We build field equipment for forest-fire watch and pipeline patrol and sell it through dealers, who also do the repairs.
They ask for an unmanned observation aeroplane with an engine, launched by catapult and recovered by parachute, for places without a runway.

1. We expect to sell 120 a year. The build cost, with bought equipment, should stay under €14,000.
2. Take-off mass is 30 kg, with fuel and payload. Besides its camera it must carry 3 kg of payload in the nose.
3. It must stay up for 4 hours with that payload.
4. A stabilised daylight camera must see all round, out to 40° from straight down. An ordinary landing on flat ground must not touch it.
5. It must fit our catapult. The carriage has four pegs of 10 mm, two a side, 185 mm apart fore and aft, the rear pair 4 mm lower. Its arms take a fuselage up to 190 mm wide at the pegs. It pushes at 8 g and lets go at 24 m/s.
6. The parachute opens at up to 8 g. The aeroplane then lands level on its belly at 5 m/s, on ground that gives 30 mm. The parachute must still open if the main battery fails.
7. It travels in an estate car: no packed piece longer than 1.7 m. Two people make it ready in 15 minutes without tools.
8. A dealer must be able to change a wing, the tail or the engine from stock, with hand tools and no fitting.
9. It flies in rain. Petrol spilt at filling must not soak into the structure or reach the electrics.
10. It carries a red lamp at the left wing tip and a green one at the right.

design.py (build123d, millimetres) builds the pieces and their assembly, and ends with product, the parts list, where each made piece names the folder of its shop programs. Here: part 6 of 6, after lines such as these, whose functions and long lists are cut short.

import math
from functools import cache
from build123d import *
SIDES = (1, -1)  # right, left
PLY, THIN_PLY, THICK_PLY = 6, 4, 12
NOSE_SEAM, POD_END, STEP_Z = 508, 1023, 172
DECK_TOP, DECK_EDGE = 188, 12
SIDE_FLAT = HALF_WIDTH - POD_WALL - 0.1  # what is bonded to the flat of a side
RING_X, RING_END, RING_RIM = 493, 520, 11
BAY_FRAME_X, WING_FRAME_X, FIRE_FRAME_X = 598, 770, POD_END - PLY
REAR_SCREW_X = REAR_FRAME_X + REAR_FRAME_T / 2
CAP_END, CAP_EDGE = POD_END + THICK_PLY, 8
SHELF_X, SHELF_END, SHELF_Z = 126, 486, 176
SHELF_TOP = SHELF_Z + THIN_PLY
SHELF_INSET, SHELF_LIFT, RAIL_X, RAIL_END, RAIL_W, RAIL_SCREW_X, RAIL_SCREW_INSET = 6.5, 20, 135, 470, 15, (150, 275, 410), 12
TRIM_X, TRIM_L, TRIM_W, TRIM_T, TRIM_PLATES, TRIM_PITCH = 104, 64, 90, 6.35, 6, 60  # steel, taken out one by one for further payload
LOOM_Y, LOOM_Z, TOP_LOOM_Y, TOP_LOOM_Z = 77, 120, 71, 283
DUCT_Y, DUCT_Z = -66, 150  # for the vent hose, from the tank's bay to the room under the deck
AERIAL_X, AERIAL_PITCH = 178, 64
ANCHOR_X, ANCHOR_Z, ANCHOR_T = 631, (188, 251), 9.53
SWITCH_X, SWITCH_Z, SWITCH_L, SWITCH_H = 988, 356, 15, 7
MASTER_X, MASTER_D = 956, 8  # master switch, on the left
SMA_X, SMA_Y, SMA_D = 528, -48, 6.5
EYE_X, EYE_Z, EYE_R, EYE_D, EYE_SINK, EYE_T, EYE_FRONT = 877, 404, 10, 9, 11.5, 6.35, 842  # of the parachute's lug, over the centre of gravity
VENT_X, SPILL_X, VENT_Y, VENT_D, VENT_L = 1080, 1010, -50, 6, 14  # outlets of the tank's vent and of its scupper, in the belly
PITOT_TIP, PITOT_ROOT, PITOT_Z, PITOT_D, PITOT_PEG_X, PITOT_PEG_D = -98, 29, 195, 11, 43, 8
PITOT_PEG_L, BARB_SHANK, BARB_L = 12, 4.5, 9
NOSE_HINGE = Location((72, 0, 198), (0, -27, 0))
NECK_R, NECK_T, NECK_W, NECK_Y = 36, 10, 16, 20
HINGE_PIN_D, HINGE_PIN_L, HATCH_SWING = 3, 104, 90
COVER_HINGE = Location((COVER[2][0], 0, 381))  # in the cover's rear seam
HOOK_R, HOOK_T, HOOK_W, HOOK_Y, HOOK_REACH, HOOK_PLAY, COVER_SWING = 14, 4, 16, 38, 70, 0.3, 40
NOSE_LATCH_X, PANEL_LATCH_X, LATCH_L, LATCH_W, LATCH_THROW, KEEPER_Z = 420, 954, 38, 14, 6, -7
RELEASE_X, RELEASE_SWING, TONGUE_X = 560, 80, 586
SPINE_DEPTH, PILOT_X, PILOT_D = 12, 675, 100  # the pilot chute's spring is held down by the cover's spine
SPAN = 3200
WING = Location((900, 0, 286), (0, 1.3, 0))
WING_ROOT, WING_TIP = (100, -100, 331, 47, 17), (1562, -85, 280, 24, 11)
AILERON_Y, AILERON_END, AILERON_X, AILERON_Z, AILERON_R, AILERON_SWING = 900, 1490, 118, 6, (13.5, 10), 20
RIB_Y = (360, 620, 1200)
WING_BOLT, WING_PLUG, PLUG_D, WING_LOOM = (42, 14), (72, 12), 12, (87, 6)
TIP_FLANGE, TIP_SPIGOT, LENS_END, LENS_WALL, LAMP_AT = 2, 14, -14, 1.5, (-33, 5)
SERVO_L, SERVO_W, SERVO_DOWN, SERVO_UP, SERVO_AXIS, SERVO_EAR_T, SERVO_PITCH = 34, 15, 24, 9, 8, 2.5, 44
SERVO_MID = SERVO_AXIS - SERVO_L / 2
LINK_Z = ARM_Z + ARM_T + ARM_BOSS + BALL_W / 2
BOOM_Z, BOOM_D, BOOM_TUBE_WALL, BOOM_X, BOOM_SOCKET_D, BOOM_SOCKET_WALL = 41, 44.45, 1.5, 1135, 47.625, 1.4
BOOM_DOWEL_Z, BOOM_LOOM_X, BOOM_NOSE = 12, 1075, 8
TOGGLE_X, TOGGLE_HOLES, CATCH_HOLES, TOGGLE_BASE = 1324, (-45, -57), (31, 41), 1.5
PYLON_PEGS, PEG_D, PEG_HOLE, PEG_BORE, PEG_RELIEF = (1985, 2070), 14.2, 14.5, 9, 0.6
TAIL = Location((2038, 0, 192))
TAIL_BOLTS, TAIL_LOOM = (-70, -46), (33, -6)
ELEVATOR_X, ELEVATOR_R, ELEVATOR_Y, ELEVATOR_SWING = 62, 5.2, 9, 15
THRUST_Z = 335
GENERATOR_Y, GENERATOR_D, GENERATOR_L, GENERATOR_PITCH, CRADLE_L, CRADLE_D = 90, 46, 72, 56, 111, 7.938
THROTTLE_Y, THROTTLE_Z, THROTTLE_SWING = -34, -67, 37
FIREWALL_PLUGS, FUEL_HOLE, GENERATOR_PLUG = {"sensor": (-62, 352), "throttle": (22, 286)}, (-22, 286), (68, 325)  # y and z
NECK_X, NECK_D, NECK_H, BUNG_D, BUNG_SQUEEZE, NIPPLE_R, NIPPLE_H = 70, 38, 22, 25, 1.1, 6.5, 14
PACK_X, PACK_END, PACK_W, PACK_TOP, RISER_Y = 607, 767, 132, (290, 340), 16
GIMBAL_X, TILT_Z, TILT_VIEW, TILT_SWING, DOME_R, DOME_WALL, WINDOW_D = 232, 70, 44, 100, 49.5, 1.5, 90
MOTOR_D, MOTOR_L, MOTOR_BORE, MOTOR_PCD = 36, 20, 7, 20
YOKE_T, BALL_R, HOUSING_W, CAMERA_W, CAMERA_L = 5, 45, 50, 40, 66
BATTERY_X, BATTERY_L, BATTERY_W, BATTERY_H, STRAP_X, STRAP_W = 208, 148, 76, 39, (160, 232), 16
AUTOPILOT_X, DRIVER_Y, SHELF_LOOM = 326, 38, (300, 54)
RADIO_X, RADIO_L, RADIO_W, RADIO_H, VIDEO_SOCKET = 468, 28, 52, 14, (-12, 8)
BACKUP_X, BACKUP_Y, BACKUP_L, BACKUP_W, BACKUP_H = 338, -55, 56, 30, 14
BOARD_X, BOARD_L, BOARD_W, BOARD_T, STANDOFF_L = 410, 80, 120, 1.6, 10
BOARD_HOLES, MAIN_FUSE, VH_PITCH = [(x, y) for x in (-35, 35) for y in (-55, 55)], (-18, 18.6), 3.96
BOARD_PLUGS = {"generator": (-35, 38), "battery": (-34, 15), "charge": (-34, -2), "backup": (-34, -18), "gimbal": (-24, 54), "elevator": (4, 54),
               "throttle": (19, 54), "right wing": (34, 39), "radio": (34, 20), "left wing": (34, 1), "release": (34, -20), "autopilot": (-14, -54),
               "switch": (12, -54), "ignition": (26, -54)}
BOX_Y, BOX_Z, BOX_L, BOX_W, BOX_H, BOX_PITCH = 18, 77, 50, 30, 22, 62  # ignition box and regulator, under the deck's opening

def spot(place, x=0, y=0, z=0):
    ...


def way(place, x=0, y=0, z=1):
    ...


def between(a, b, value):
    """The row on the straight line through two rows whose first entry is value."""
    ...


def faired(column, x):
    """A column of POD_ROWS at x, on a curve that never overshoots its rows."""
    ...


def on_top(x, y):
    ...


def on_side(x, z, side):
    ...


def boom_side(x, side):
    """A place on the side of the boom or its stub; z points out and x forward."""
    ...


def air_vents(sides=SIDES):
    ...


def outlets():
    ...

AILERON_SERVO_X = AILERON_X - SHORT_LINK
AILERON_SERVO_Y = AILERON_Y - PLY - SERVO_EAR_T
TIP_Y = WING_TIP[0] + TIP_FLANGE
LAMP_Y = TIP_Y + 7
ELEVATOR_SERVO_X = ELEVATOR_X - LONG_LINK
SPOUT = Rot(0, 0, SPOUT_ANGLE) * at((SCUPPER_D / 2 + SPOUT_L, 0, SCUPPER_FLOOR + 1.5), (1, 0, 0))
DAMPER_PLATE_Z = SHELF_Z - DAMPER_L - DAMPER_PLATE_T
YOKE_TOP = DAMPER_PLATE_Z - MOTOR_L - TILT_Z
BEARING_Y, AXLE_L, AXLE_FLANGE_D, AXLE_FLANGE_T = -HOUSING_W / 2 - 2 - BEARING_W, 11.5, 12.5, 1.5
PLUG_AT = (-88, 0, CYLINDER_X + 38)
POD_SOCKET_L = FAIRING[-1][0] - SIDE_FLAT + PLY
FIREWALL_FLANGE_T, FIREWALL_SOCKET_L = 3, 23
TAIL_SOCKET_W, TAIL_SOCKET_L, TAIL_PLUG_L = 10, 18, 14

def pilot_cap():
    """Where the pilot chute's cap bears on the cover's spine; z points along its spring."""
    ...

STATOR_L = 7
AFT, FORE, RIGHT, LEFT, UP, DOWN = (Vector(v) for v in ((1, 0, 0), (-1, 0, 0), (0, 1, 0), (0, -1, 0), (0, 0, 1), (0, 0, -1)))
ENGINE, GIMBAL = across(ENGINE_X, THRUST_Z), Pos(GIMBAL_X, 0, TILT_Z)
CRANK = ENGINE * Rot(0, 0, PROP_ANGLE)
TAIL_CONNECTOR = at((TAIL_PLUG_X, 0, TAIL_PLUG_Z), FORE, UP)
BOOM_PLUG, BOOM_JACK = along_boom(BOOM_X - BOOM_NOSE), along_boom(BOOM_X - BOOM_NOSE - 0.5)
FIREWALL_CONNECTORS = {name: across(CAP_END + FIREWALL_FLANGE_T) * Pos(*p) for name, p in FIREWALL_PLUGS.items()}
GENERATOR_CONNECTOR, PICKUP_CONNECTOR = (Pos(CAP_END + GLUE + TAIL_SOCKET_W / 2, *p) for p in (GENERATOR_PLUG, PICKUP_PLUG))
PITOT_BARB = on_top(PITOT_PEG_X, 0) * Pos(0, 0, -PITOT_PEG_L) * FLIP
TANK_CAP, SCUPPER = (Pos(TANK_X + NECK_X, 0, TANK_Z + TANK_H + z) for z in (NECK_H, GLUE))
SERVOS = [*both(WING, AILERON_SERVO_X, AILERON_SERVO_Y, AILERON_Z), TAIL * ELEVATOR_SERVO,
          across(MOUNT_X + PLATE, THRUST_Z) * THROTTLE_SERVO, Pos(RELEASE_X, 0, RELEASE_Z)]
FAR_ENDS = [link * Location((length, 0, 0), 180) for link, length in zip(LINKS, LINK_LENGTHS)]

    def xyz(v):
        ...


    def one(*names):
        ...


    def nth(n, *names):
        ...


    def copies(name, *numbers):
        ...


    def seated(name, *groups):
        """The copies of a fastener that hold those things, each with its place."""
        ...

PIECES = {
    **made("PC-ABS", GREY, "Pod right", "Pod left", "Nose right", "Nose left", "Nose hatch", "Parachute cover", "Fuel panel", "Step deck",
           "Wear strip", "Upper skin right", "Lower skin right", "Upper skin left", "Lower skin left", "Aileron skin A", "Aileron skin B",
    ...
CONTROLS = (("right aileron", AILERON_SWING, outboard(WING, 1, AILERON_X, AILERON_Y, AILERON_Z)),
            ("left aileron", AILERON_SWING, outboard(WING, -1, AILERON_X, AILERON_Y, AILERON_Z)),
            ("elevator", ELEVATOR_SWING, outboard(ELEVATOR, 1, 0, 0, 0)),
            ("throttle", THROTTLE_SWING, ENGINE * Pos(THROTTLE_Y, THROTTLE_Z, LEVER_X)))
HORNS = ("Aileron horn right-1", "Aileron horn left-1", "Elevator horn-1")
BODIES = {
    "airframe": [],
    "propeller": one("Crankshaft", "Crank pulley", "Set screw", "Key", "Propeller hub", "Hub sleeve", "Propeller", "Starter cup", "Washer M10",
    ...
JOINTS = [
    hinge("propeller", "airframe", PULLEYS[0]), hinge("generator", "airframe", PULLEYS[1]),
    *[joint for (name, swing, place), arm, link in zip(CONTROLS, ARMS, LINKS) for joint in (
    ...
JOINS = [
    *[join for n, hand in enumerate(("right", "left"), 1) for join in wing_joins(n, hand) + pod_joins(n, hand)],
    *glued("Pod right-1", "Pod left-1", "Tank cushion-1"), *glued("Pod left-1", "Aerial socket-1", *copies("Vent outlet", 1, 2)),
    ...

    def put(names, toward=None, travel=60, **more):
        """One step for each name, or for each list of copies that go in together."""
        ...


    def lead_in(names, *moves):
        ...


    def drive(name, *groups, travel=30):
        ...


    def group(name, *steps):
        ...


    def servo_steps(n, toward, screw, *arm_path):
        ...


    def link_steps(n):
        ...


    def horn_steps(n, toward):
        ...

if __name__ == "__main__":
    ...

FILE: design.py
    def wing_steps(n, hand):
        out, up = SIDES[n - 1] * RIGHT, way(WING)
        over, under = nth(n, "Aileron skin A", "Aileron skin B")[::SIDES[n - 1]]
        return group(
            f"{hand} wing",
            group(f"{hand} outer spar", put(f"Outer spar-{n}"), put(f"Spar reducer-{n + 2}", -out, 200), put(f"Spar reducer-{n}", -out)),
            group(f"{hand} root rib", put(f"Root rib-{n}"), put([f"Tee nut-{n}", f"Wing plug-{n}", copies("Incidence pin", n, n + 2)], out)),
            group(f"{hand} servo rib", put(f"Servo rib-{n}"), put(f"Rod stop-{n}", -out), servo_steps(n, -out, "Cap screw M3x16")),
            group(f"{hand} aileron", put(under), put(HORNS[n - 1], -out), put([*nth(n, "Aileron end rib", "Aileron web"), over], up),
                  put(f"Hinge bush-{n}", -out), put(f"Hinge bush-{n + 2}", out)),
            group(f"{hand} lower skin", put(f"Lower skin {hand}-1"), put([copies("Lid cleat", 2 * n - 1, 2 * n)], up)),
            group(f"{hand} tip", put(f"Wing tip {hand}-1"), put(one(("Green lamp", "Red lamp")[n - 1], f"Lamp cover {hand}"), out)),
            put(f"Inner spar-{n}"), put(f"Joiner stop-{n}", -out, 320), put(nth(n, "Middle rib", "Inner rib") + [f"@{hand} root rib"], -out, 600),
            put([f"@{hand} servo rib", f"@{hand} outer spar"], out, 250), put(nth(n, "Outer rib", "Tip rib"), out, 350),
            put(nth(n, "Rear spar", "Front stringer", "Middle stringer", "Rear stringer", "Trailing web"), up),
            put(nth(n, "Lower front stringer", "Lower middle stringer", "Lower rear stringer"), -up), put(f"Edge strip-{n}", way(WING, -1, 0, 0)),
            put(f"Upper skin {hand}-1", up), put(f"@{hand} lower skin", -up),
            put(f"Servo lid {hand}-1", -up), drive("Tapping screw 2.2", f"lid {n}"),
            put(f"@{hand} aileron", way(WING, 1, 0, 0), 120), put(f"Aileron rod-{n}", out, 700), put(f"@{hand} tip", out),
            drive("Tapping screw 2.2", f"tip {n}"), horn_steps(n, -up))

    def tail_tip_steps(n):
        return [*group(f"tail tip {n}", put(f"Tail tip rib-{n}"), drive("Insert M3", SIDES[n - 1]), put(f"Hinge bush-{n + 4}", -SIDES[n - 1] * RIGHT)),
                *put(f"@tail tip {n}", SIDES[n - 1] * RIGHT)]

    def fin_steps(n):
        return [*group(f"fin {n}", put(f"Fin skin B-{n}"), put(nth(n, "Fin core", "Fin skin A"), LEFT)),
                *put(f"@fin {n}", SIDES[n - 1] * RIGHT), *drive("Button screw M3x25", SIDES[n - 1])]

    POD_STEPS = [
        *group("ring", put("Ring frame-1"), drive("Insert M3", "ring"), drive("Insert M4", "ring")),
        *group("tail end", put("Fire frame-1"), put(["Tank pad-2", "Grommet-2"], FORE),
               put(["Firewall-1", "Grommet-1", copies("Isolator spacer", 1, 2, 3, 4), one("Generator socket", "Generator plug"),
                    one("Pickup socket", "Pickup plug"),
                    *[nth(n, "Firewall socket", "Firewall plug") for n in (1, 2)]], AFT),
               put("Backing plate-1", FORE), drive("Washer M6", "firewall"), drive("Cap screw M6x20", "firewall", travel=40), drive("Mount stud", "mount"),
               group("socket floor", put("Socket floor-1"), put("Wing socket-3", FORE)),
               put("Boom socket-1", AFT), put(["@socket floor", "Rear frame-1", "Socket collar-1"], AFT, 220), put("Grommet-3", UP, 30),
               put(one("Ignition box", "Regulator"), AFT, 80), drive("Tapping screw 2.9", "boxes")),
        *group("tank", put("Fuel tank-1"), put(["Scupper-1", "Tank bung-1", "Tank pad-3"], UP)),
        *group("release", put("Release shelf-1"), servo_steps(5, UP, "Cap screw M3x16"), put([one("Ejector case", "Ejector pin")], DOWN)),
        *group("bridge", put("Suspension lug-1"), put("Tie tube-1", LEFT, 120), put("Hinge bridge-1", FORE, 120),
               put("Cover spine-1", FORE, 60, turn={"at": xyz(COVER_HINGE.position), "axis": xyz(RIGHT), "angle": HOOK_REACH + 5})),
        *group("left side", put("Pod left-1"), put(nth(2, "Anchor doubler", "Harness anchor", "Loom cover"), RIGHT, 120),
               drive("Button screw M4x16", -1),
               put([copies("Launch doubler", 3, 4), copies("Launch bush", 3, 4)], RIGHT, 120),
               put("Aerial socket-1", way(on_top(SMA_X, SMA_Y))), *[put(f"Vent outlet-{n}", way(place)) for n, place in enumerate(outlets(), 1)]),
        *put("Pod right-1"), *put([copies("Longeron", 1, 2), *one("Side plate", "Corner cleat", "Anchor doubler", "Harness anchor", "Loom cover")], LEFT, 120),
        *drive("Button screw M4x16", 1), *put([copies("Launch doubler", 1, 2), copies("Launch bush", 1, 2)], LEFT, 120),
        *put(["@ring", "Bay frame-1", "Wing frame-1", "@tail end", "Tank pad-1", "Tank cushion-1", "@tank", "Parachute floor-1", "Parachute-1",
              "@release", "@bridge", "Stern strip-1", "Stern post-1"], LEFT, 220),
        *lead_in("Panel sill-1", 10 * LEFT, 90 * UP), *put([copies("Longeron", 3, 4), "Corner cleat-2", "Side plate-2", "@left side"], LEFT, 220),
        *drive("Tapping screw 2.2", "bridge", "sill"), *drive("Tapping screw 2.9", "rear frame"), *put("Wear strip-1", DOWN),
        *lead_in("Step deck-1", 30 * UP, 300 * AFT), *put("Step blend-1", AFT + 0.5 * UP, 30), *put("Carry-through-1", RIGHT, 220),
        *put(one("Fairing right", "Wing socket", "Charge socket"), RIGHT), *put(["Fairing left-1", "Wing socket-2", "Ignition switch-1", "Master switch-1"], LEFT),
        *[step for n, s in enumerate(SIDES, 1) for step in lead_in(f"Wing screw-{n}", 44 * s * LEFT, 140 * UP) + put(f"Screw retainer-{n}", s * RIGHT)],
        *put("Catch plate-1", RIGHT), *put("Catch plate-2", LEFT), *drive("Tapping screw 2.2", "catches"),
        *put("Parachute cover-1", UP), *drive("Tapping screw 2.2", "cover"),
    ]
    NOSE_STEPS = [
        *group("nose",
               group("nose hinge", put("Nose hinge bracket-1"), put("Nose hinge arm-1", way(NOSE_HINGE, 0, 0, -1)), put("Hinge pin-1", RIGHT, 120)),
               group("nose lid", put("Nose hatch-1"), put("Satellite aerial-1", DOWN, 120), drive("Tapping screw 2.2", "aerial")),
               group("trim", put("Trim deck-1"), put([copies("Tee nut", 3, 4)], DOWN), put(copies("Trim plate", *range(1, TRIM_PLATES + 1)), UP),
                     drive("Hex screw M5x50", "trim", travel=60)),
               group("pitot", put("Pitot socket-1"), put("Pitot barb-1", way(PITOT_BARB)), put("Pitot tube-1", FORE)),
               group("nose left", put("Nose left-1"), put(["Shelf rail-2", "Nose sill left-1"], RIGHT, 120)),
               group("camera", put("Camera housing-1"), put([nth(2, "Gimbal stator", "Gimbal rotor")], RIGHT),
                     drive("Button screw M3x8", "tilt rotor", travel=70),
                     put("Camera-1", UP, 90), drive("Button screw M3x10", "camera")),
               group("tilt bearing", put("Tilt axle-1"), put([one("Bearing inner ring", "Bearing outer ring")], RIGHT), put("Axle grommet-1", LEFT)),
               group("gimbal", put("Camera yoke-1"), put([one("Gimbal stator", "Gimbal rotor")], UP), drive("Button screw M3x10", "pan rotor", travel=100),
                     put("@camera", DOWN, 100), drive("Button screw M3x10", "tilt stator"), put("@tilt bearing", LEFT),
                     put("Damper plate-1", UP), drive("Button screw M3x8", "pan stator"), put([copies("Camera damper", 1, 2, 3, 4), "Gimbal driver-1"], UP),
                     drive("Washer M4", "damper plate"), drive("Button screw M4x8", "damper plate")),
               group("shelf", put("Nose shelf-1"), put([copies("Standoff", 1, 2, 3, 4), copies("Battery stop", 1, 2)], UP),
                     drive("Button screw M3x8", "standoffs"), put("Heat sink-1", DOWN), drive("Button screw M3x8", "heat sink"),
                     put(one("Power board", "Autopilot", "Radio", "Battery", "Backup battery"), UP), drive("Button screw M3x6", "board"),
                     put(copies("Battery strap", 1, 2), in_place="threaded"), put("@gimbal", DOWN), drive("Button screw M4x8", "shelf")),
               put("Nose right-1"),
               put([*one("Shelf rail", "Nose sill right", "Nose keeper", "Nose collar", "Chin strip", "Keel strip"), "@nose hinge", "@trim", "@nose left"],
                   LEFT, 200),
               drive("Tapping screw 2.2", "bracket"), put(one("Dome seat", "Camera dome"), DOWN), drive("Tapping screw 2.2", "dome"),
               *[put(f"Air vent-{n}", way(place)) for n, place in enumerate(air_vents(), 1)],
               put("@pitot", way(on_top(PITOT_PEG_X, 0))), drive("Tapping screw 2.2", "pitot"),
               lead_in("@shelf", SHELF_LIFT * UP, 420 * AFT), drive("Tapping screw 2.9", "shelf"), put("Hatch seal-1", UP, 120),
               lead_in([nth(1, "Latch body", "Latch bolt")], way(on_top(NOSE_LATCH_X, 0), -8, 0, 0), 60 * UP),
               put("@nose lid", UP), drive("Tapping screw 2.2", "nose hatch")),
        *put("@nose", FORE), *drive("Button screw M4x12", "nose"), *drive("Button screw M3x12", "nose"),
    ]
    ENGINE_STEPS = [
        *group("power unit", put("Mount plate-1"), put([copies("Isolator", 1, 2, 3, 4)], FORE), put([copies("Isolator", 5, 6, 7, 8)], AFT),
               servo_steps(4, AFT, "Button screw M3x8"),
               group("engine", put("Engine plate-1"), put([copies("Cradle post", 1, 2, 3, 4)], AFT), drive("Cap screw M4x12", "cradle front"),
                     put([one("Crankcase", "Crankshaft", "Cylinder", "Rocker cover", "Plug cap", "Silencer", "Carburettor", "Throttle lever")], AFT),
                     link_steps(4), put("@link 4", FORE), drive("Cap screw M3x10", "lever")),
               put([copies("Engine post", *range(1, 7)), copies("Post seat", *range(1, 7)), "@engine"], AFT),
               drive("Cap screw M5x60", "lugs", travel=70), drive("Cap screw M5x50", "stays", travel=70), drive("Cap screw M3x10", "arm 4", travel=12),
               put([one("Generator case", "Generator shaft"), "Generator plate-1"], AFT, 120), drive("Cap screw M4x12", "cradle rear"),
               put(one("Crank pulley", "Pulley"), AFT, 100), drive("Set screw", 1, 2), put("Belt-1", in_place="wound"),
               drive("Cap screw M4x12", "generator"),
               put("Key-1", way(CRANK, 1, 0, 0), 12), put(one("Propeller hub", "Hub sleeve", "Propeller", "Starter cup", "Washer M10"), AFT, 80),
               drive("Propeller nut", "propeller"), drive("Cap screw M4x35", "propeller", travel=50)),
        *put("@power unit", AFT, 200),
        *[step for copy, place in seated("Mount nut", "mount") for step in lead_in(copy, 12 * AFT, math.copysign(80, place.position.Y) * RIGHT)],
    ]
    # The tailplane is bonded shut round its servo, and is changed as one unit: four screws and the plug in the pylon
    TAIL_STEPS = [
        *group("boom",
               group("pylon", put("Pylon-1"), drive("Insert M4", "pylon"), put([one("Tail socket", "Tail plug")], UP)),
               group("boom nose", put("Boom nose-1"), put("Wing plug-3", FORE)),
               group("tailplane",
                     group("centre rib", put("Tail centre rib-1"), drive("Insert M4", "saddle"),
                           servo_steps(3, LEFT, "Tapping screw 2.9", 4 * RIGHT, 40 * DOWN)),
                     group("elevator", put(copies("Elevator skin", 3)), put("Elevator horn-1", UP), put("Elevator skin-4", DOWN),
                           put([copies("Elevator end rib", 1, 2), copies("Elevator web", 1, 2), *copies("Elevator skin", 1, 2)], UP), put("Elevator lug-1", FORE),
                           put("Elevator rod-1", RIGHT, 720)),
                     put("Tail spar-1"), put(["@centre rib", "Tail frame-1"], RIGHT, 400), put("Tail frame-2", LEFT, 400), put("Tail web-1", AFT),
                     tail_tip_steps(1), put("@elevator", LEFT, 720), tail_tip_steps(2),
                     put("Tail upper skin-1", UP), put("Tail lower skin-1", DOWN + 0.15 * FORE), horn_steps(3, DOWN), fin_steps(1), fin_steps(2)),
               put("Boom tube-1"), put("Boom root ring-1", FORE, 280), put("Boom dowel-1", FORE), put("@boom nose", FORE), put("Boom cap-1", AFT),
               put("Pylon seat-1", UP), put("Boom right-1", RIGHT), put("Boom left-1", LEFT), put(["@pylon", "@tailplane"], UP),
               drive("Button screw M4x30", "tail", travel=40), drive("Button screw M4x16", "saddle")),
        *put("@boom", AFT, 220),
        *[step for n, s in enumerate(SIDES, 1) for step in lead_in(f"Draw latch-{n}", way(boom_side(TOGGLE_X, s), 3, 0, 0), 30 * s * RIGHT)],
        *drive("Tapping screw 2.2", "toggles"),
    ]
    WING_STEPS = [
        *wing_steps(1, "right"), *wing_steps(2, "left"),
        *group("joiner", put("Wing joiner-1"), put("Joiner nose-1", RIGHT), put("Joiner nose-2", LEFT)),
        *put(["@joiner", "@right wing"], RIGHT, 530), *put("@left wing", LEFT, 330),
        *lead_in([nth(2, "Latch body", "Latch bolt")], way(on_top(PANEL_LATCH_X, 0), -8, 0, 0), 60 * UP),
        *put(one("Panel guide", "Fuel panel", "Panel pull"), UP), *drive("Tapping screw 2.2", "latch", "panel"),
    ]

    def cable(d, finish, *points):
        """Through the points in turn; one that is not on the airframe is (body, point)."""
        stops = [(p[0], Vector(p[1])) if isinstance(p, tuple) and isinstance(p[0], str) else ("airframe", Vector(p)) for p in points]
        legs = [(b - a).normalized() for (_, a), (_, b) in zip(stops, stops[1:])]
        return {"d": d, "finish": finish,
                "through": [[body, xyz(p), xyz((u + v).normalized())] for (body, p), u, v in zip(stops, legs[:1] + legs, legs + legs[-1:])]}

    def plug(name, dy=0):
        """Up from a connector of the power board."""
        x, y = BOARD_PLUGS[name]
        return [(BOARD_X + x, y + dy, SHELF_TOP + STANDOFF_L + BOARD_T + z) for z in (1, 22)]

    def top_loom(side, k):
        """The k-th of three leads along a shoulder of the pod, which pass under the carry-through."""
        dy, dz = 2.3 * math.sin(k * 2 * math.pi / 3), 2.3 * math.cos(k * 2 * math.pi / 3)
        return [(x, side * (y + dy), z + dz) for x, y, z in (
            (478, 50, 252), (RING_END - 8, 56, 276), (RELEASE_X, 68, TOP_LOOM_Z), (BAY_FRAME_X, TOP_LOOM_Y, TOP_LOOM_Z),
            (WING_FRAME_X - 20, TOP_LOOM_Y, TOP_LOOM_Z),
            (WING_FRAME_X + 20, TOP_LOOM_Y, TOP_LOOM_Z), (865, 68.5, 273.4), (925, 68.5, 273.4), (942, 66, 279))]

    def low_loom(side, dz=0):
        return [(x, side * y, z + dz) for x, y, z in ((RING_X, 60, 205), (RING_END + 4, 66, 150), (RELEASE_X, 75, LOOM_Z + 3),
                                                      *[(x, LOOM_Y, LOOM_Z) for x in (BAY_FRAME_X - 10, WING_FRAME_X - 20, WING_FRAME_X + 20,
                                                                                      FIRE_FRAME_X - 10, POD_END + 6)])]

    def to_firewall(name):
        """Into the back of a bulkhead socket."""
        return [spot(FIREWALL_CONNECTORS[name], 0, 0, -FIREWALL_SOCKET_L - z) for z in (5, 0)]

    def from_firewall(name):
        return [spot(FIREWALL_CONNECTORS[name], 0, 0, THICK_PLY + z) for z in (0, 5)]

    def on_neck(angle, y, radius=NECK_R + NECK_T / 2):
        """Beside the nose hatch's left gooseneck, so far round from its pad."""
        return "nose hatch", spot(NOSE_HINGE * Rot(0, angle, 0), radius, y, 0)

    def in_yoke(*points):
        return [("pan", spot(GIMBAL, 0, y, z)) for y, z in points]

    def wing_cables(side):
        """Board to wing socket, plug to servo and to lamp."""
        in_wing = lambda *points: [spot(WING, x, side * y, z) for x, y, z in points]
        x, z = WING_PLUG
        ribs = lambda dx: [(x + dx, WING_ROOT[0] + THICK_PLY, z), (x + dx, 150, z), (x + dx, RIB_Y[0], 9), (x + dx, RIB_Y[1], 9)]
        outer = [(WING_LOOM[0], y, WING_LOOM[1]) for y in (AILERON_Y - 40, AILERON_Y + 10, RIB_Y[2], AILERON_END - 30, AILERON_END + 10)]
        lamp = [(55, 1524, 6), (-15, 1530, 5), (LAMP_AT[0], TIP_Y - 18, LAMP_AT[1]), (LAMP_AT[0], LAMP_Y - 4, LAMP_AT[1])]
        return [cable(3.5, BLACK, *plug(("right wing", "left wing")[side < 0]), *top_loom(side, 0),
                      *in_wing((55, 60, 0), (x, 62, z), (x, SIDE_FLAT - PLY, z))),
                cable(3, BLACK, *in_wing(*ribs(-2), *[(AILERON_SERVO_X, y, AILERON_Z) for y in (820, AILERON_SERVO_Y - SERVO_DOWN)])),
                cable(2, RED, *in_wing(*ribs(2), *outer, *lamp))]

    def container_strap(side):
        return cable(2, CORD, *[(ANCHOR_X + dx, side * y, 220) for dx, y in ((13, PACK_W / 2), (10, 73), (0, 75.6), (-10, 73), (-9, PACK_W / 2 - 1))])

    def on_pack(x, y):
        return x, y, between((PACK_X, PACK_TOP[0]), (PACK_END, PACK_TOP[1]), x)[1] + 1.2

    def nipple(k):
        """The top of the bung's feed, filler or vent."""
        return spot(TANK_CAP * Rot(0, 0, 120 * k), NIPPLE_R, 0, NIPPLE_H)

    def pack_leads(name, d, pitch, *points):
        """Plus and minus, side by side from a battery to its plug."""
        return [cable(d, finish, *[(x, y + dy, z) for x, y, z in points], *plug(name, dy)[::-1]) for finish, dy in ((RED, pitch / 2), (BLACK, -pitch / 2))]

    BLACK, RED, HOSE, CORD = "black rubber", "#c0281e plastic", "#d9b23a rubber", "#d8662a fabric"
    # Supply rails and what they feed; every fuse sits in a holder:
    # Bus, 7.4 V: the battery (17 Ah, 40 A fuse, 2 x 4 mm2), charged by the generator (200 W; plug on the firewall, lead outside the tank's bay)
    #   through the regulator (8.2 V, 15 A; 2 x 1.5 mm2 in the low right loom, 20 A fuse, shunt)
    # Charge socket: a pole straight to each pack (10 A and 2 A fuses, top right loom), so that both are charged with the aeroplane switched off
    # Master switch, top left loom: closed, it holds off the transistors of main rail, essential feed and reserve; a broken wire leaves them on
    # Main rail, 7.4 V, 29 A with its four servos stalled. Each lead from it has its own fuse on the board:
    #   aileron servos, 6.4 A at stall, and wing lamps, 20 mA each: 10 A fuses, 10 A headers, top looms, wing plugs, leads through the ribs
    #   elevator servo, 6.4 A at stall: 10 A fuse, its header, low right loom, plug in the boom's nose, boom, plug in the pylon
    #   throttle servo, 6.4 A at stall: 10 A fuse, its header, top right loom, plug in the firewall
    #   gimbal driver, 1.5 A: 2 A fuse; both gimbal motors, their encoders and the camera, through the slip ring in the pan motor
    #   radio, 0.8 A: 2 A fuse, its header; video lead from the camera through the slip ring; coaxial lead to the aerial socket
    #   ignition box, 1 A: 2 A fuse, the outside switch and the normally open relay in series, low left loom; either stops the engine
    # Essential feed, 7.4 V, 7 A: from the battery by a 10 A fuse of its own
    # Reserve, 7.4 V: the backup battery (0.85 Ah, 10 A fuse), switched in only while the essential feed is under 6.2 V
    # From the essential feed or the reserve, through a diode each:
    #   release servo, 6.4 A at stall: 10 A fuse, its header, a short lead
    #   5 V, 0.65 A: 2 A fuse and a 2 A converter that works down to 5.3 V
    #     autopilot, with the satellite aerial, the pitot hose, and the red lead from the engine's speed and head temperature sensors (plug in the
    #     firewall). Through the board it signals to the servos and the relay, and reads both packs' voltages and the generator's current;
    #     it signals to the radio and the gimbal driver by leads of their own
    SOCKETS_Z = SHELF_TOP + 17  # on the autopilot
    BOX_FRONT, BOX_MIDDLE = REAR_SCREW_X - BOX_L / 2, BOX_Z + BOX_H / 2
    CHARGE, IGNITION, MASTER = (spot(on_side(x, SWITCH_Z, s), 0, 0, -16) for x, s in ((SWITCH_X, 1), (SWITCH_X, -1), (MASTER_X, -1)))
    RADIO_TOP, VIDEO_Y, VIDEO_Z = SHELF_Z + RADIO_H, VIDEO_SOCKET[0], SHELF_Z + VIDEO_SOCKET[1]
    CABLES = [
        *wing_cables(1), *wing_cables(-1), container_strap(1), container_strap(-1),
        # The riser, webbing 16 wide for 8 kN, leaves through the cover's rear seam and is made fast outside, to the lug
        cable(1.2, CORD, on_pack(745, RISER_Y), *[(x, RISER_Y, z) for x, z in ((785, 349), (812, 358), (824, 362), (828.3, 368), (828.3, 381), (832, 385.5),
                                                                               (846, 387))],
              (862, 14, 392), *[(EYE_X + dx, y, EYE_Z) for dx, y in ((-3, 9), (0, 4), (0, -4), (-5, -8))]),
        # A short tie keeps the cover on the crown of the pilot chute, which springs up and carries it clear of the engine
        cable(2, CORD, ("cover", (740, 0, faired(3, 740) - SPINE_DEPTH)), (741, -10, 342), on_pack(744, -32), on_pack(734, -46), (720, -44, 331),
              (712, -34, 343), spot(pilot_cap(), 20, 18, -2)),
        # Both batteries, autopilot and radio to the board; autopilot to radio; the radio's aerial lead
        *pack_leads("battery", 4, 7.2, (BATTERY_X + BATTERY_L / 2, 15, 212), (300, 15, 222), (335, 15, 240), (366, 15, 234)),
        *pack_leads("backup", 2, VH_PITCH, (BACKUP_X + 20, BACKUP_Y + 8, SHELF_TOP + BACKUP_H), (359, -45, 216), (368, -30, 226)),
        cable(4, BLACK, *plug("autopilot"), (386, -48, 232), (350, -8, 232), (AUTOPILOT_X + 3, -1, 218), (AUTOPILOT_X, 0, 208), (AUTOPILOT_X, 0, SOCKETS_Z)),
        cable(3, BLACK, *plug("radio"), (455, 15, 226), (RADIO_X - 2, 8, 214), *[(RADIO_X, 6, RADIO_TOP + z) for z in (10, -3)]),
        cable(2.5, BLACK, (AUTOPILOT_X, 12, SOCKETS_Z), (AUTOPILOT_X + 2, 10, 212), (352, 4, 240), (440, -6, 240), (RADIO_X - 4, -6, 222),
              *[(RADIO_X, -6, RADIO_TOP + z) for z in (10, -3)]),
        cable(2.5, BLACK, (RADIO_X, -RADIO_W / 2, 186), (RADIO_X, -36, 188), (RADIO_X + 2, -42, 202), (478, -38, 244), (496, -40, 274), (518, SMA_Y + 2, 281),
              spot(on_top(SMA_X, SMA_Y), 0, 0, -9)),
        # The satellite aerial's lead is tied along the gooseneck, and leaves it in a loop that is no longer with the hatch open than shut; pitot hose
        cable(3, BLACK, (AUTOPILOT_X, -24, SOCKETS_Z), (AUTOPILOT_X - 4, -26, 212), (290, -45, 206), (200, -48, 196), (145, -50, 192), (122, -50, 188),
              *[on_neck(angle, y) for angle, y in ((85, -50), (100, -41), (85, -32), (60, -32), (38, -32))], on_neck(16, -30, 47), on_neck(4, -22, 66),
              ("nose hatch", (144, -4, 230)), ("nose hatch", spot(on_top(AERIAL_X, 0), -19, 0, -10))),
        cable(4, "white rubber", *[spot(PITOT_BARB, 0, 0, z) for z in (BARB_L, 22)],
              (80, 10, 148), (106, 38, 158), (122, 42, 183), (150, 45, 186), (280, 44, 186), (AUTOPILOT_X - 22, 30, 188)),
        # Gimbal: board and autopilot to driver, driver to pan motor and slip ring, slip ring to camera and to tilt motor
        cable(3, BLACK, *plug("gimbal"), (372, 54, 228), (325, 54, 222), (*SHELF_LOOM, 196), (*SHELF_LOOM, SHELF_Z - 1), (284, 40, 166),
              (GIMBAL_X + 20, DRIVER_Y, 165)),
        cable(2.5, BLACK, (AUTOPILOT_X, 24, SOCKETS_Z), (AUTOPILOT_X - 3, 27, 212), (302, 48, 208), (SHELF_LOOM[0] - 2, SHELF_LOOM[1] - 3.5, 192),
              (SHELF_LOOM[0] - 2, SHELF_LOOM[1] - 3.5, SHELF_Z - 1), (284, 32, 167), (GIMBAL_X + 20, DRIVER_Y - 8, 165)),
        cable(2.5, BLACK, (GIMBAL_X - 12, DRIVER_Y - 15, 166), (GIMBAL_X - 19, 0, 168), (GIMBAL_X - 10, -32, 167), (GIMBAL_X - 2, -37, 158),
              (GIMBAL_X, -28, 154), (GIMBAL_X, -MOTOR_D / 2, DAMPER_PLATE_Z - STATOR_L / 2)),
        cable(3, BLACK, (GIMBAL_X, DRIVER_Y - 15, 167), (GIMBAL_X, 9, 170), (GIMBAL_X, 1, 161), (GIMBAL_X, MOTOR_BORE / 2, DAMPER_PLATE_Z - 3)),
        cable(2.5, BLACK, *in_yoke((-1.5, YOKE_TOP + 1), (-2, YOKE_TOP - 7), (-12, YOKE_TOP - 16), (BEARING_Y, YOKE_TOP - 16)),
              *in_yoke((-42, 36), (-48, 11), (-42, 1), (-36, 0)), ("tilt", spot(GIMBAL, 0, -CAMERA_W / 2, 0))),
        cable(2.5, BLACK, *in_yoke((1.5, YOKE_TOP + 1), (2, YOKE_TOP - 7), (12, YOKE_TOP - 14), (34, 48), (41.5, 30), (41.5, MOTOR_D / 2))),
        # Video, a screened pair: from the slip ring along the shelf's underside and up through its window to the radio
        cable(3, BLACK, (GIMBAL_X, -MOTOR_BORE / 2, DAMPER_PLATE_Z - 3), (GIMBAL_X + 0.5, -2, 161), (GIMBAL_X + 10, -3, 169), (290, VIDEO_Y, 173),
              (380, VIDEO_Y, 173), (415, VIDEO_Y, VIDEO_Z), (RADIO_X - RADIO_L / 2 + 3, VIDEO_Y, VIDEO_Z)),
        # Release servo
        cable(3, BLACK, *plug("release"), (458, -18, 232), (490, -6, 246), (520, 0, 258), (RELEASE_X + SERVO_MID - SERVO_L / 2, 0, 258)),
        # Board to charge socket, board to regulator; regulator up through the deck to the socket on the firewall, and its plug to the generator
        cable(4, RED, *plug("charge"), (390, 4, 236), (440, 34, 250), *top_loom(1, 1), (957, 54, 286), (976, 50, 335), (SWITCH_X - 2, 58, 354), CHARGE),
        cable(5, RED, *plug("generator"), (390, 38, 232), (440, 34, 234), (470, 42, 226), *low_loom(1, -1.7), (1058, 62, 104), (1092, 16, 88),
              (BOX_FRONT, BOX_Y - 8, BOX_MIDDLE - 2)),
        cable(5, BLACK, (BOX_FRONT, BOX_Y + 9, BOX_MIDDLE - 2), (1094, 28, 94), (1088, 28, 125), (1096, 26, 165), (1092, 28, DECK_TOP + 4), (1066, 44, 212),
              (1046, 60, 240), *[spot(GENERATOR_CONNECTOR, 0, 0, -TAIL_SOCKET_L - z) for z in (25, 0)]),
        cable(5, BLACK, *[spot(GENERATOR_CONNECTOR, 0, 0, TAIL_PLUG_L + z) for z in (0, 10)], (1056, 67, 373),
              (1090, 68, 388), (1135, 80, 384), (1172, GENERATOR_Y, 370), (1182, GENERATOR_Y, THRUST_Z + GENERATOR_D / 2)),
        # Throttle servo and engine sensors, each parted at the firewall; master and ignition switch
        cable(3, BLACK, *plug("throttle"), *top_loom(1, 2), (965, 48, 283), (996, 25, 286), *to_firewall("throttle")),
        cable(3, BLACK, *from_firewall("throttle"), (1064, 13, 285), (1060, 2, 279), (1048, 5, 272), (1043, 18, 268), (1048, 29, 268),
              spot(SERVOS[3], SERVO_MID, 0, -SERVO_DOWN)),
        cable(3, RED, (AUTOPILOT_X, -12, SOCKETS_Z), (AUTOPILOT_X + 3, -14, 216), (400, -36, 244), *top_loom(-1, 2),
              (965, -48, 284), (992, -54, 328), (1000, -60, 347), *to_firewall("sensor")),
        cable(3, RED, *from_firewall("sensor"), (1068, -65, 368), (1100, -62, 388), (1150, -56, 394), (1192, -56, 380), (1198, -56, 358), (1186, -56, 350)),
        cable(3.5, BLACK, *plug("switch"), *top_loom(-1, 1), (957, -56, 290), (966, -50, 322), (961, -52, 347), (MASTER_X, -60, 355), MASTER),
        cable(2.5, BLACK, MASTER, (MASTER_X + 3, -59, 359), (972, -53, 360), (SWITCH_X - 3, -59, 357), IGNITION),
        # Ignition box, its pickup on the crankcase, whose lead is parted at the firewall, and the plug lead
        cable(3, BLACK, *plug("ignition"), *low_loom(-1), (1062, -66, 114), (1094, -32, 92), (BOX_FRONT, -BOX_Y - 9, BOX_MIDDLE)),
        cable(2.5, BLACK, (BOX_FRONT + 7, 8 - BOX_Y, BOX_Z + BOX_H), (1116, -13, 140), (1104, -12, 176), (1084, -10, 196), (1060, -9, 201), (1045, -8, 209),
              *[spot(PICKUP_CONNECTOR, 0, 0, -TAIL_SOCKET_L - z) for z in (10, 0)]),
        cable(2.5, BLACK, *[spot(PICKUP_CONNECTOR, 0, 0, TAIL_PLUG_L + z) for z in (0, 7)], (1050, -8, 281), (1075, -7, 283), (1124, -2, 284), (1139, 0, 294),
              spot(ENGINE, 0, -31, 17)),
        cable(5, BLACK, (BOX_FRONT + 7, -BOX_Y, BOX_Z + BOX_H), (1113, -20, 140), (1108, -26, DECK_TOP), (1122, -66, 208), (1160, -102, 222),
              (1200, -102, 262), spot(ENGINE, PLUG_AT[0], -42, PLUG_AT[2] + 14), spot(ENGINE, PLUG_AT[0], -20, PLUG_AT[2] + 14)),
        # Elevator servo: board to the boom's socket, through the boom to the pylon's socket, and on into the tailplane
        cable(3, BLACK, *plug("elevator"), *low_loom(1, 2.6), (1048, 60, 126), (1068, 14, 114),
              *[(BOOM_LOOM_X, 0, BOOM_Z + z) for z in (44, 26, 6)], (BOOM_LOOM_X + 9, 0, BOOM_Z - 2), spot(BOOM_JACK, 0, 0, -POD_SOCKET_L)),
        cable(3, BLACK, spot(BOOM_PLUG, 0, 0, THICK_PLY), *[(x, 0, BOOM_Z) for x in (BOOM_X + 20, PYLON_PEGS[1] - 60)],
              (PYLON_PEGS[1] - 14, 0, BOOM_Z + 2), (PYLON_PEGS[1], 0, 58), (PYLON_PEGS[1], 0, 80), (2086, 0, 103), (2114, 0, 119), (2122, 0, 131),
              (2119, 0, 140), spot(TAIL_CONNECTOR, 0, 0, -TAIL_SOCKET_L)),
        cable(3, BLACK, spot(TAIL_CONNECTOR, 0, 0, TAIL_PLUG_L),
              *[spot(TAIL, x, y, z) for x, y, z in ((35, -3, -46), (*TAIL_LOOM, -36), (*TAIL_LOOM, -10), (TAIL_LOOM[0], -9, -2), (TAIL_LOOM[0], -17, 0),
                                                    (TAIL_LOOM[0], -38, 0), (22, -50, 3), (0, -54, 7.4), (-18, -55, 4),
                                                    (ELEVATOR_SERVO_X - 4, -LINK_Z - SERVO_DOWN, 0))]),
        # Fuel hose; the tank's vent and the scupper's drain to the belly
        cable(5, HOSE, nipple(0), (978, -4, 316), (992, -15, 308), (1002, -21, 291), *[(x, *FUEL_HOLE) for x in (FIRE_FRAME_X - 3, CAP_END + 3)],
              (1075, -27, 288), (1104, -30, 293), spot(ENGINE, THROTTLE_Y + 4, THROTTLE_Z + 20, -10)),
        cable(5, HOSE, nipple(2), (962, -11, 316), (973, -27, 316), (992, -43, 298), (1004, -57, 277), (1008, -66, 250), (1004, -71, 190),
              (1003, -70, DUCT_Z + 13), (1007, -67, DUCT_Z + 2.5), *[(x, DUCT_Y, DUCT_Z) for x in (FIRE_FRAME_X - 3, CAP_END + 3)],
              (1052, -58, 136), (1068, -44, 80), (VENT_X, VENT_Y, 40), spot(outlets()[0], 0, 0, -VENT_L)),
        cable(5, HOSE, spot(SCUPPER * SPOUT), (994, -52, 269), (998, -67, 257), (996, -76, 235), (995, -77, 165), (1003, -69, 136), (1009, -66, 110),
              (1012, -62, 55), (1011, -52, 32), spot(outlets()[1], 0, 0, -VENT_L)),
    ]

    def servo_drive(joint, n):
        return {"joint": joint, "by": nth(n, "Servo case", "Servo output"), "rated": 1, "peak": 3.1, "speed": 660}

    product = {
        "name": "Fixed-wing observation UAV",
        "yearly": 120,
        "pieces": PIECES,
        "bodies": BODIES,
        "joins": JOINS,
        "joints": JOINTS,
        "stops": [{"joint": "panel", "at": 0, "between": one("Panel guide", "Hinge bridge")},
                  {"joint": "nose hatch", "at": HATCH_SWING, "between": one("Nose hinge arm", "Nose hinge bracket")}],
        "loops": [{"between": [f"{name} link", name], "at": xyz(end.position), "axis": xyz(way(end))} for (name, *_), end in zip(CONTROLS, FAR_ENDS)],
        "followers": [{"joint": "ejector", "between": one("Ejector pin", "Cover spine"), "toward": 1}],
        "couples": [{"follows": "generator", "drive": "propeller", "between": one("Pulley", "Crank pulley"), "belt": "Belt-1"}],
        "drives": [{"joint": "propeller", "by": one("Crankcase", "Crankshaft"), "rated": 3.3, "peak": 3.6, "speed": 48000},
                   *[servo_drive(name, n) for n, (name, *_) in enumerate(CONTROLS, 1)], servo_drive("release", 5),
                   *[{"joint": joint, "by": nth(n, "Gimbal stator", "Gimbal rotor"), "rated": 0.06, "peak": 0.12, "speed": 60}
                     for n, joint in enumerate(("pan", "tilt"), 1)]],
        "tools": [{"on": "Nose shelf-1", "at": [AUTOPILOT_X, 0, SHELF_Z], "payload_kg": 3}],
        "balances": True,
        "cables": CABLES,
        "order": POD_STEPS + NOSE_STEPS + ENGINE_STEPS + TAIL_STEPS + WING_STEPS,
        "show": [{"move": {"right aileron": AILERON_SWING, "left aileron": AILERON_SWING, "elevator": ELEVATOR_SWING, "throttle": -THROTTLE_SWING},
                  "seconds": 0.8},
                 {"move": {"propeller": -720, "right aileron": -AILERON_SWING, "left aileron": -AILERON_SWING, "elevator": -ELEVATOR_SWING,
                           "throttle": THROTTLE_SWING}, "seconds": 1.2},
                 {"move": {"propeller": -2160, "right aileron": 0, "left aileron": 0, "elevator": 0, "pan": 120, "tilt": TILT_VIEW}, "seconds": 1.5, "steady": True},
                 {"move": {"propeller": -2520, "throttle": -THROTTLE_SWING, "pan": 0, "tilt": TILT_SWING}, "seconds": 1},
                 {"move": {"release": RELEASE_SWING}, "seconds": 0.5}, {"move": {"cover": COVER_SWING}, "seconds": 1}],
        # The loads are the canopy's opening at 8 g, the catapult's push at 8 g, and the belly's landing at 5 m/s on ground that gives 30 mm.
        "spec": {"grams": 25000, "size": [None, SPAN, None], "hot": {"Silencer-1": 350, "Cylinder-1": 180, "Crankcase-1": 90},
                 "loads": [{"on": "Suspension lug-1", "newtons": 2400, "way": [1, 0, 1], "at": [EYE_X, 0, EYE_Z]},
                           {"on": "Wear strip-1", "newtons": 11000, "way": xyz(UP)},
                           *[{"on": copy, "newtons": 600, "way": xyz(FORE)} for copy in copies("Launch bush", 1, 2, 3, 4)]]},
    }
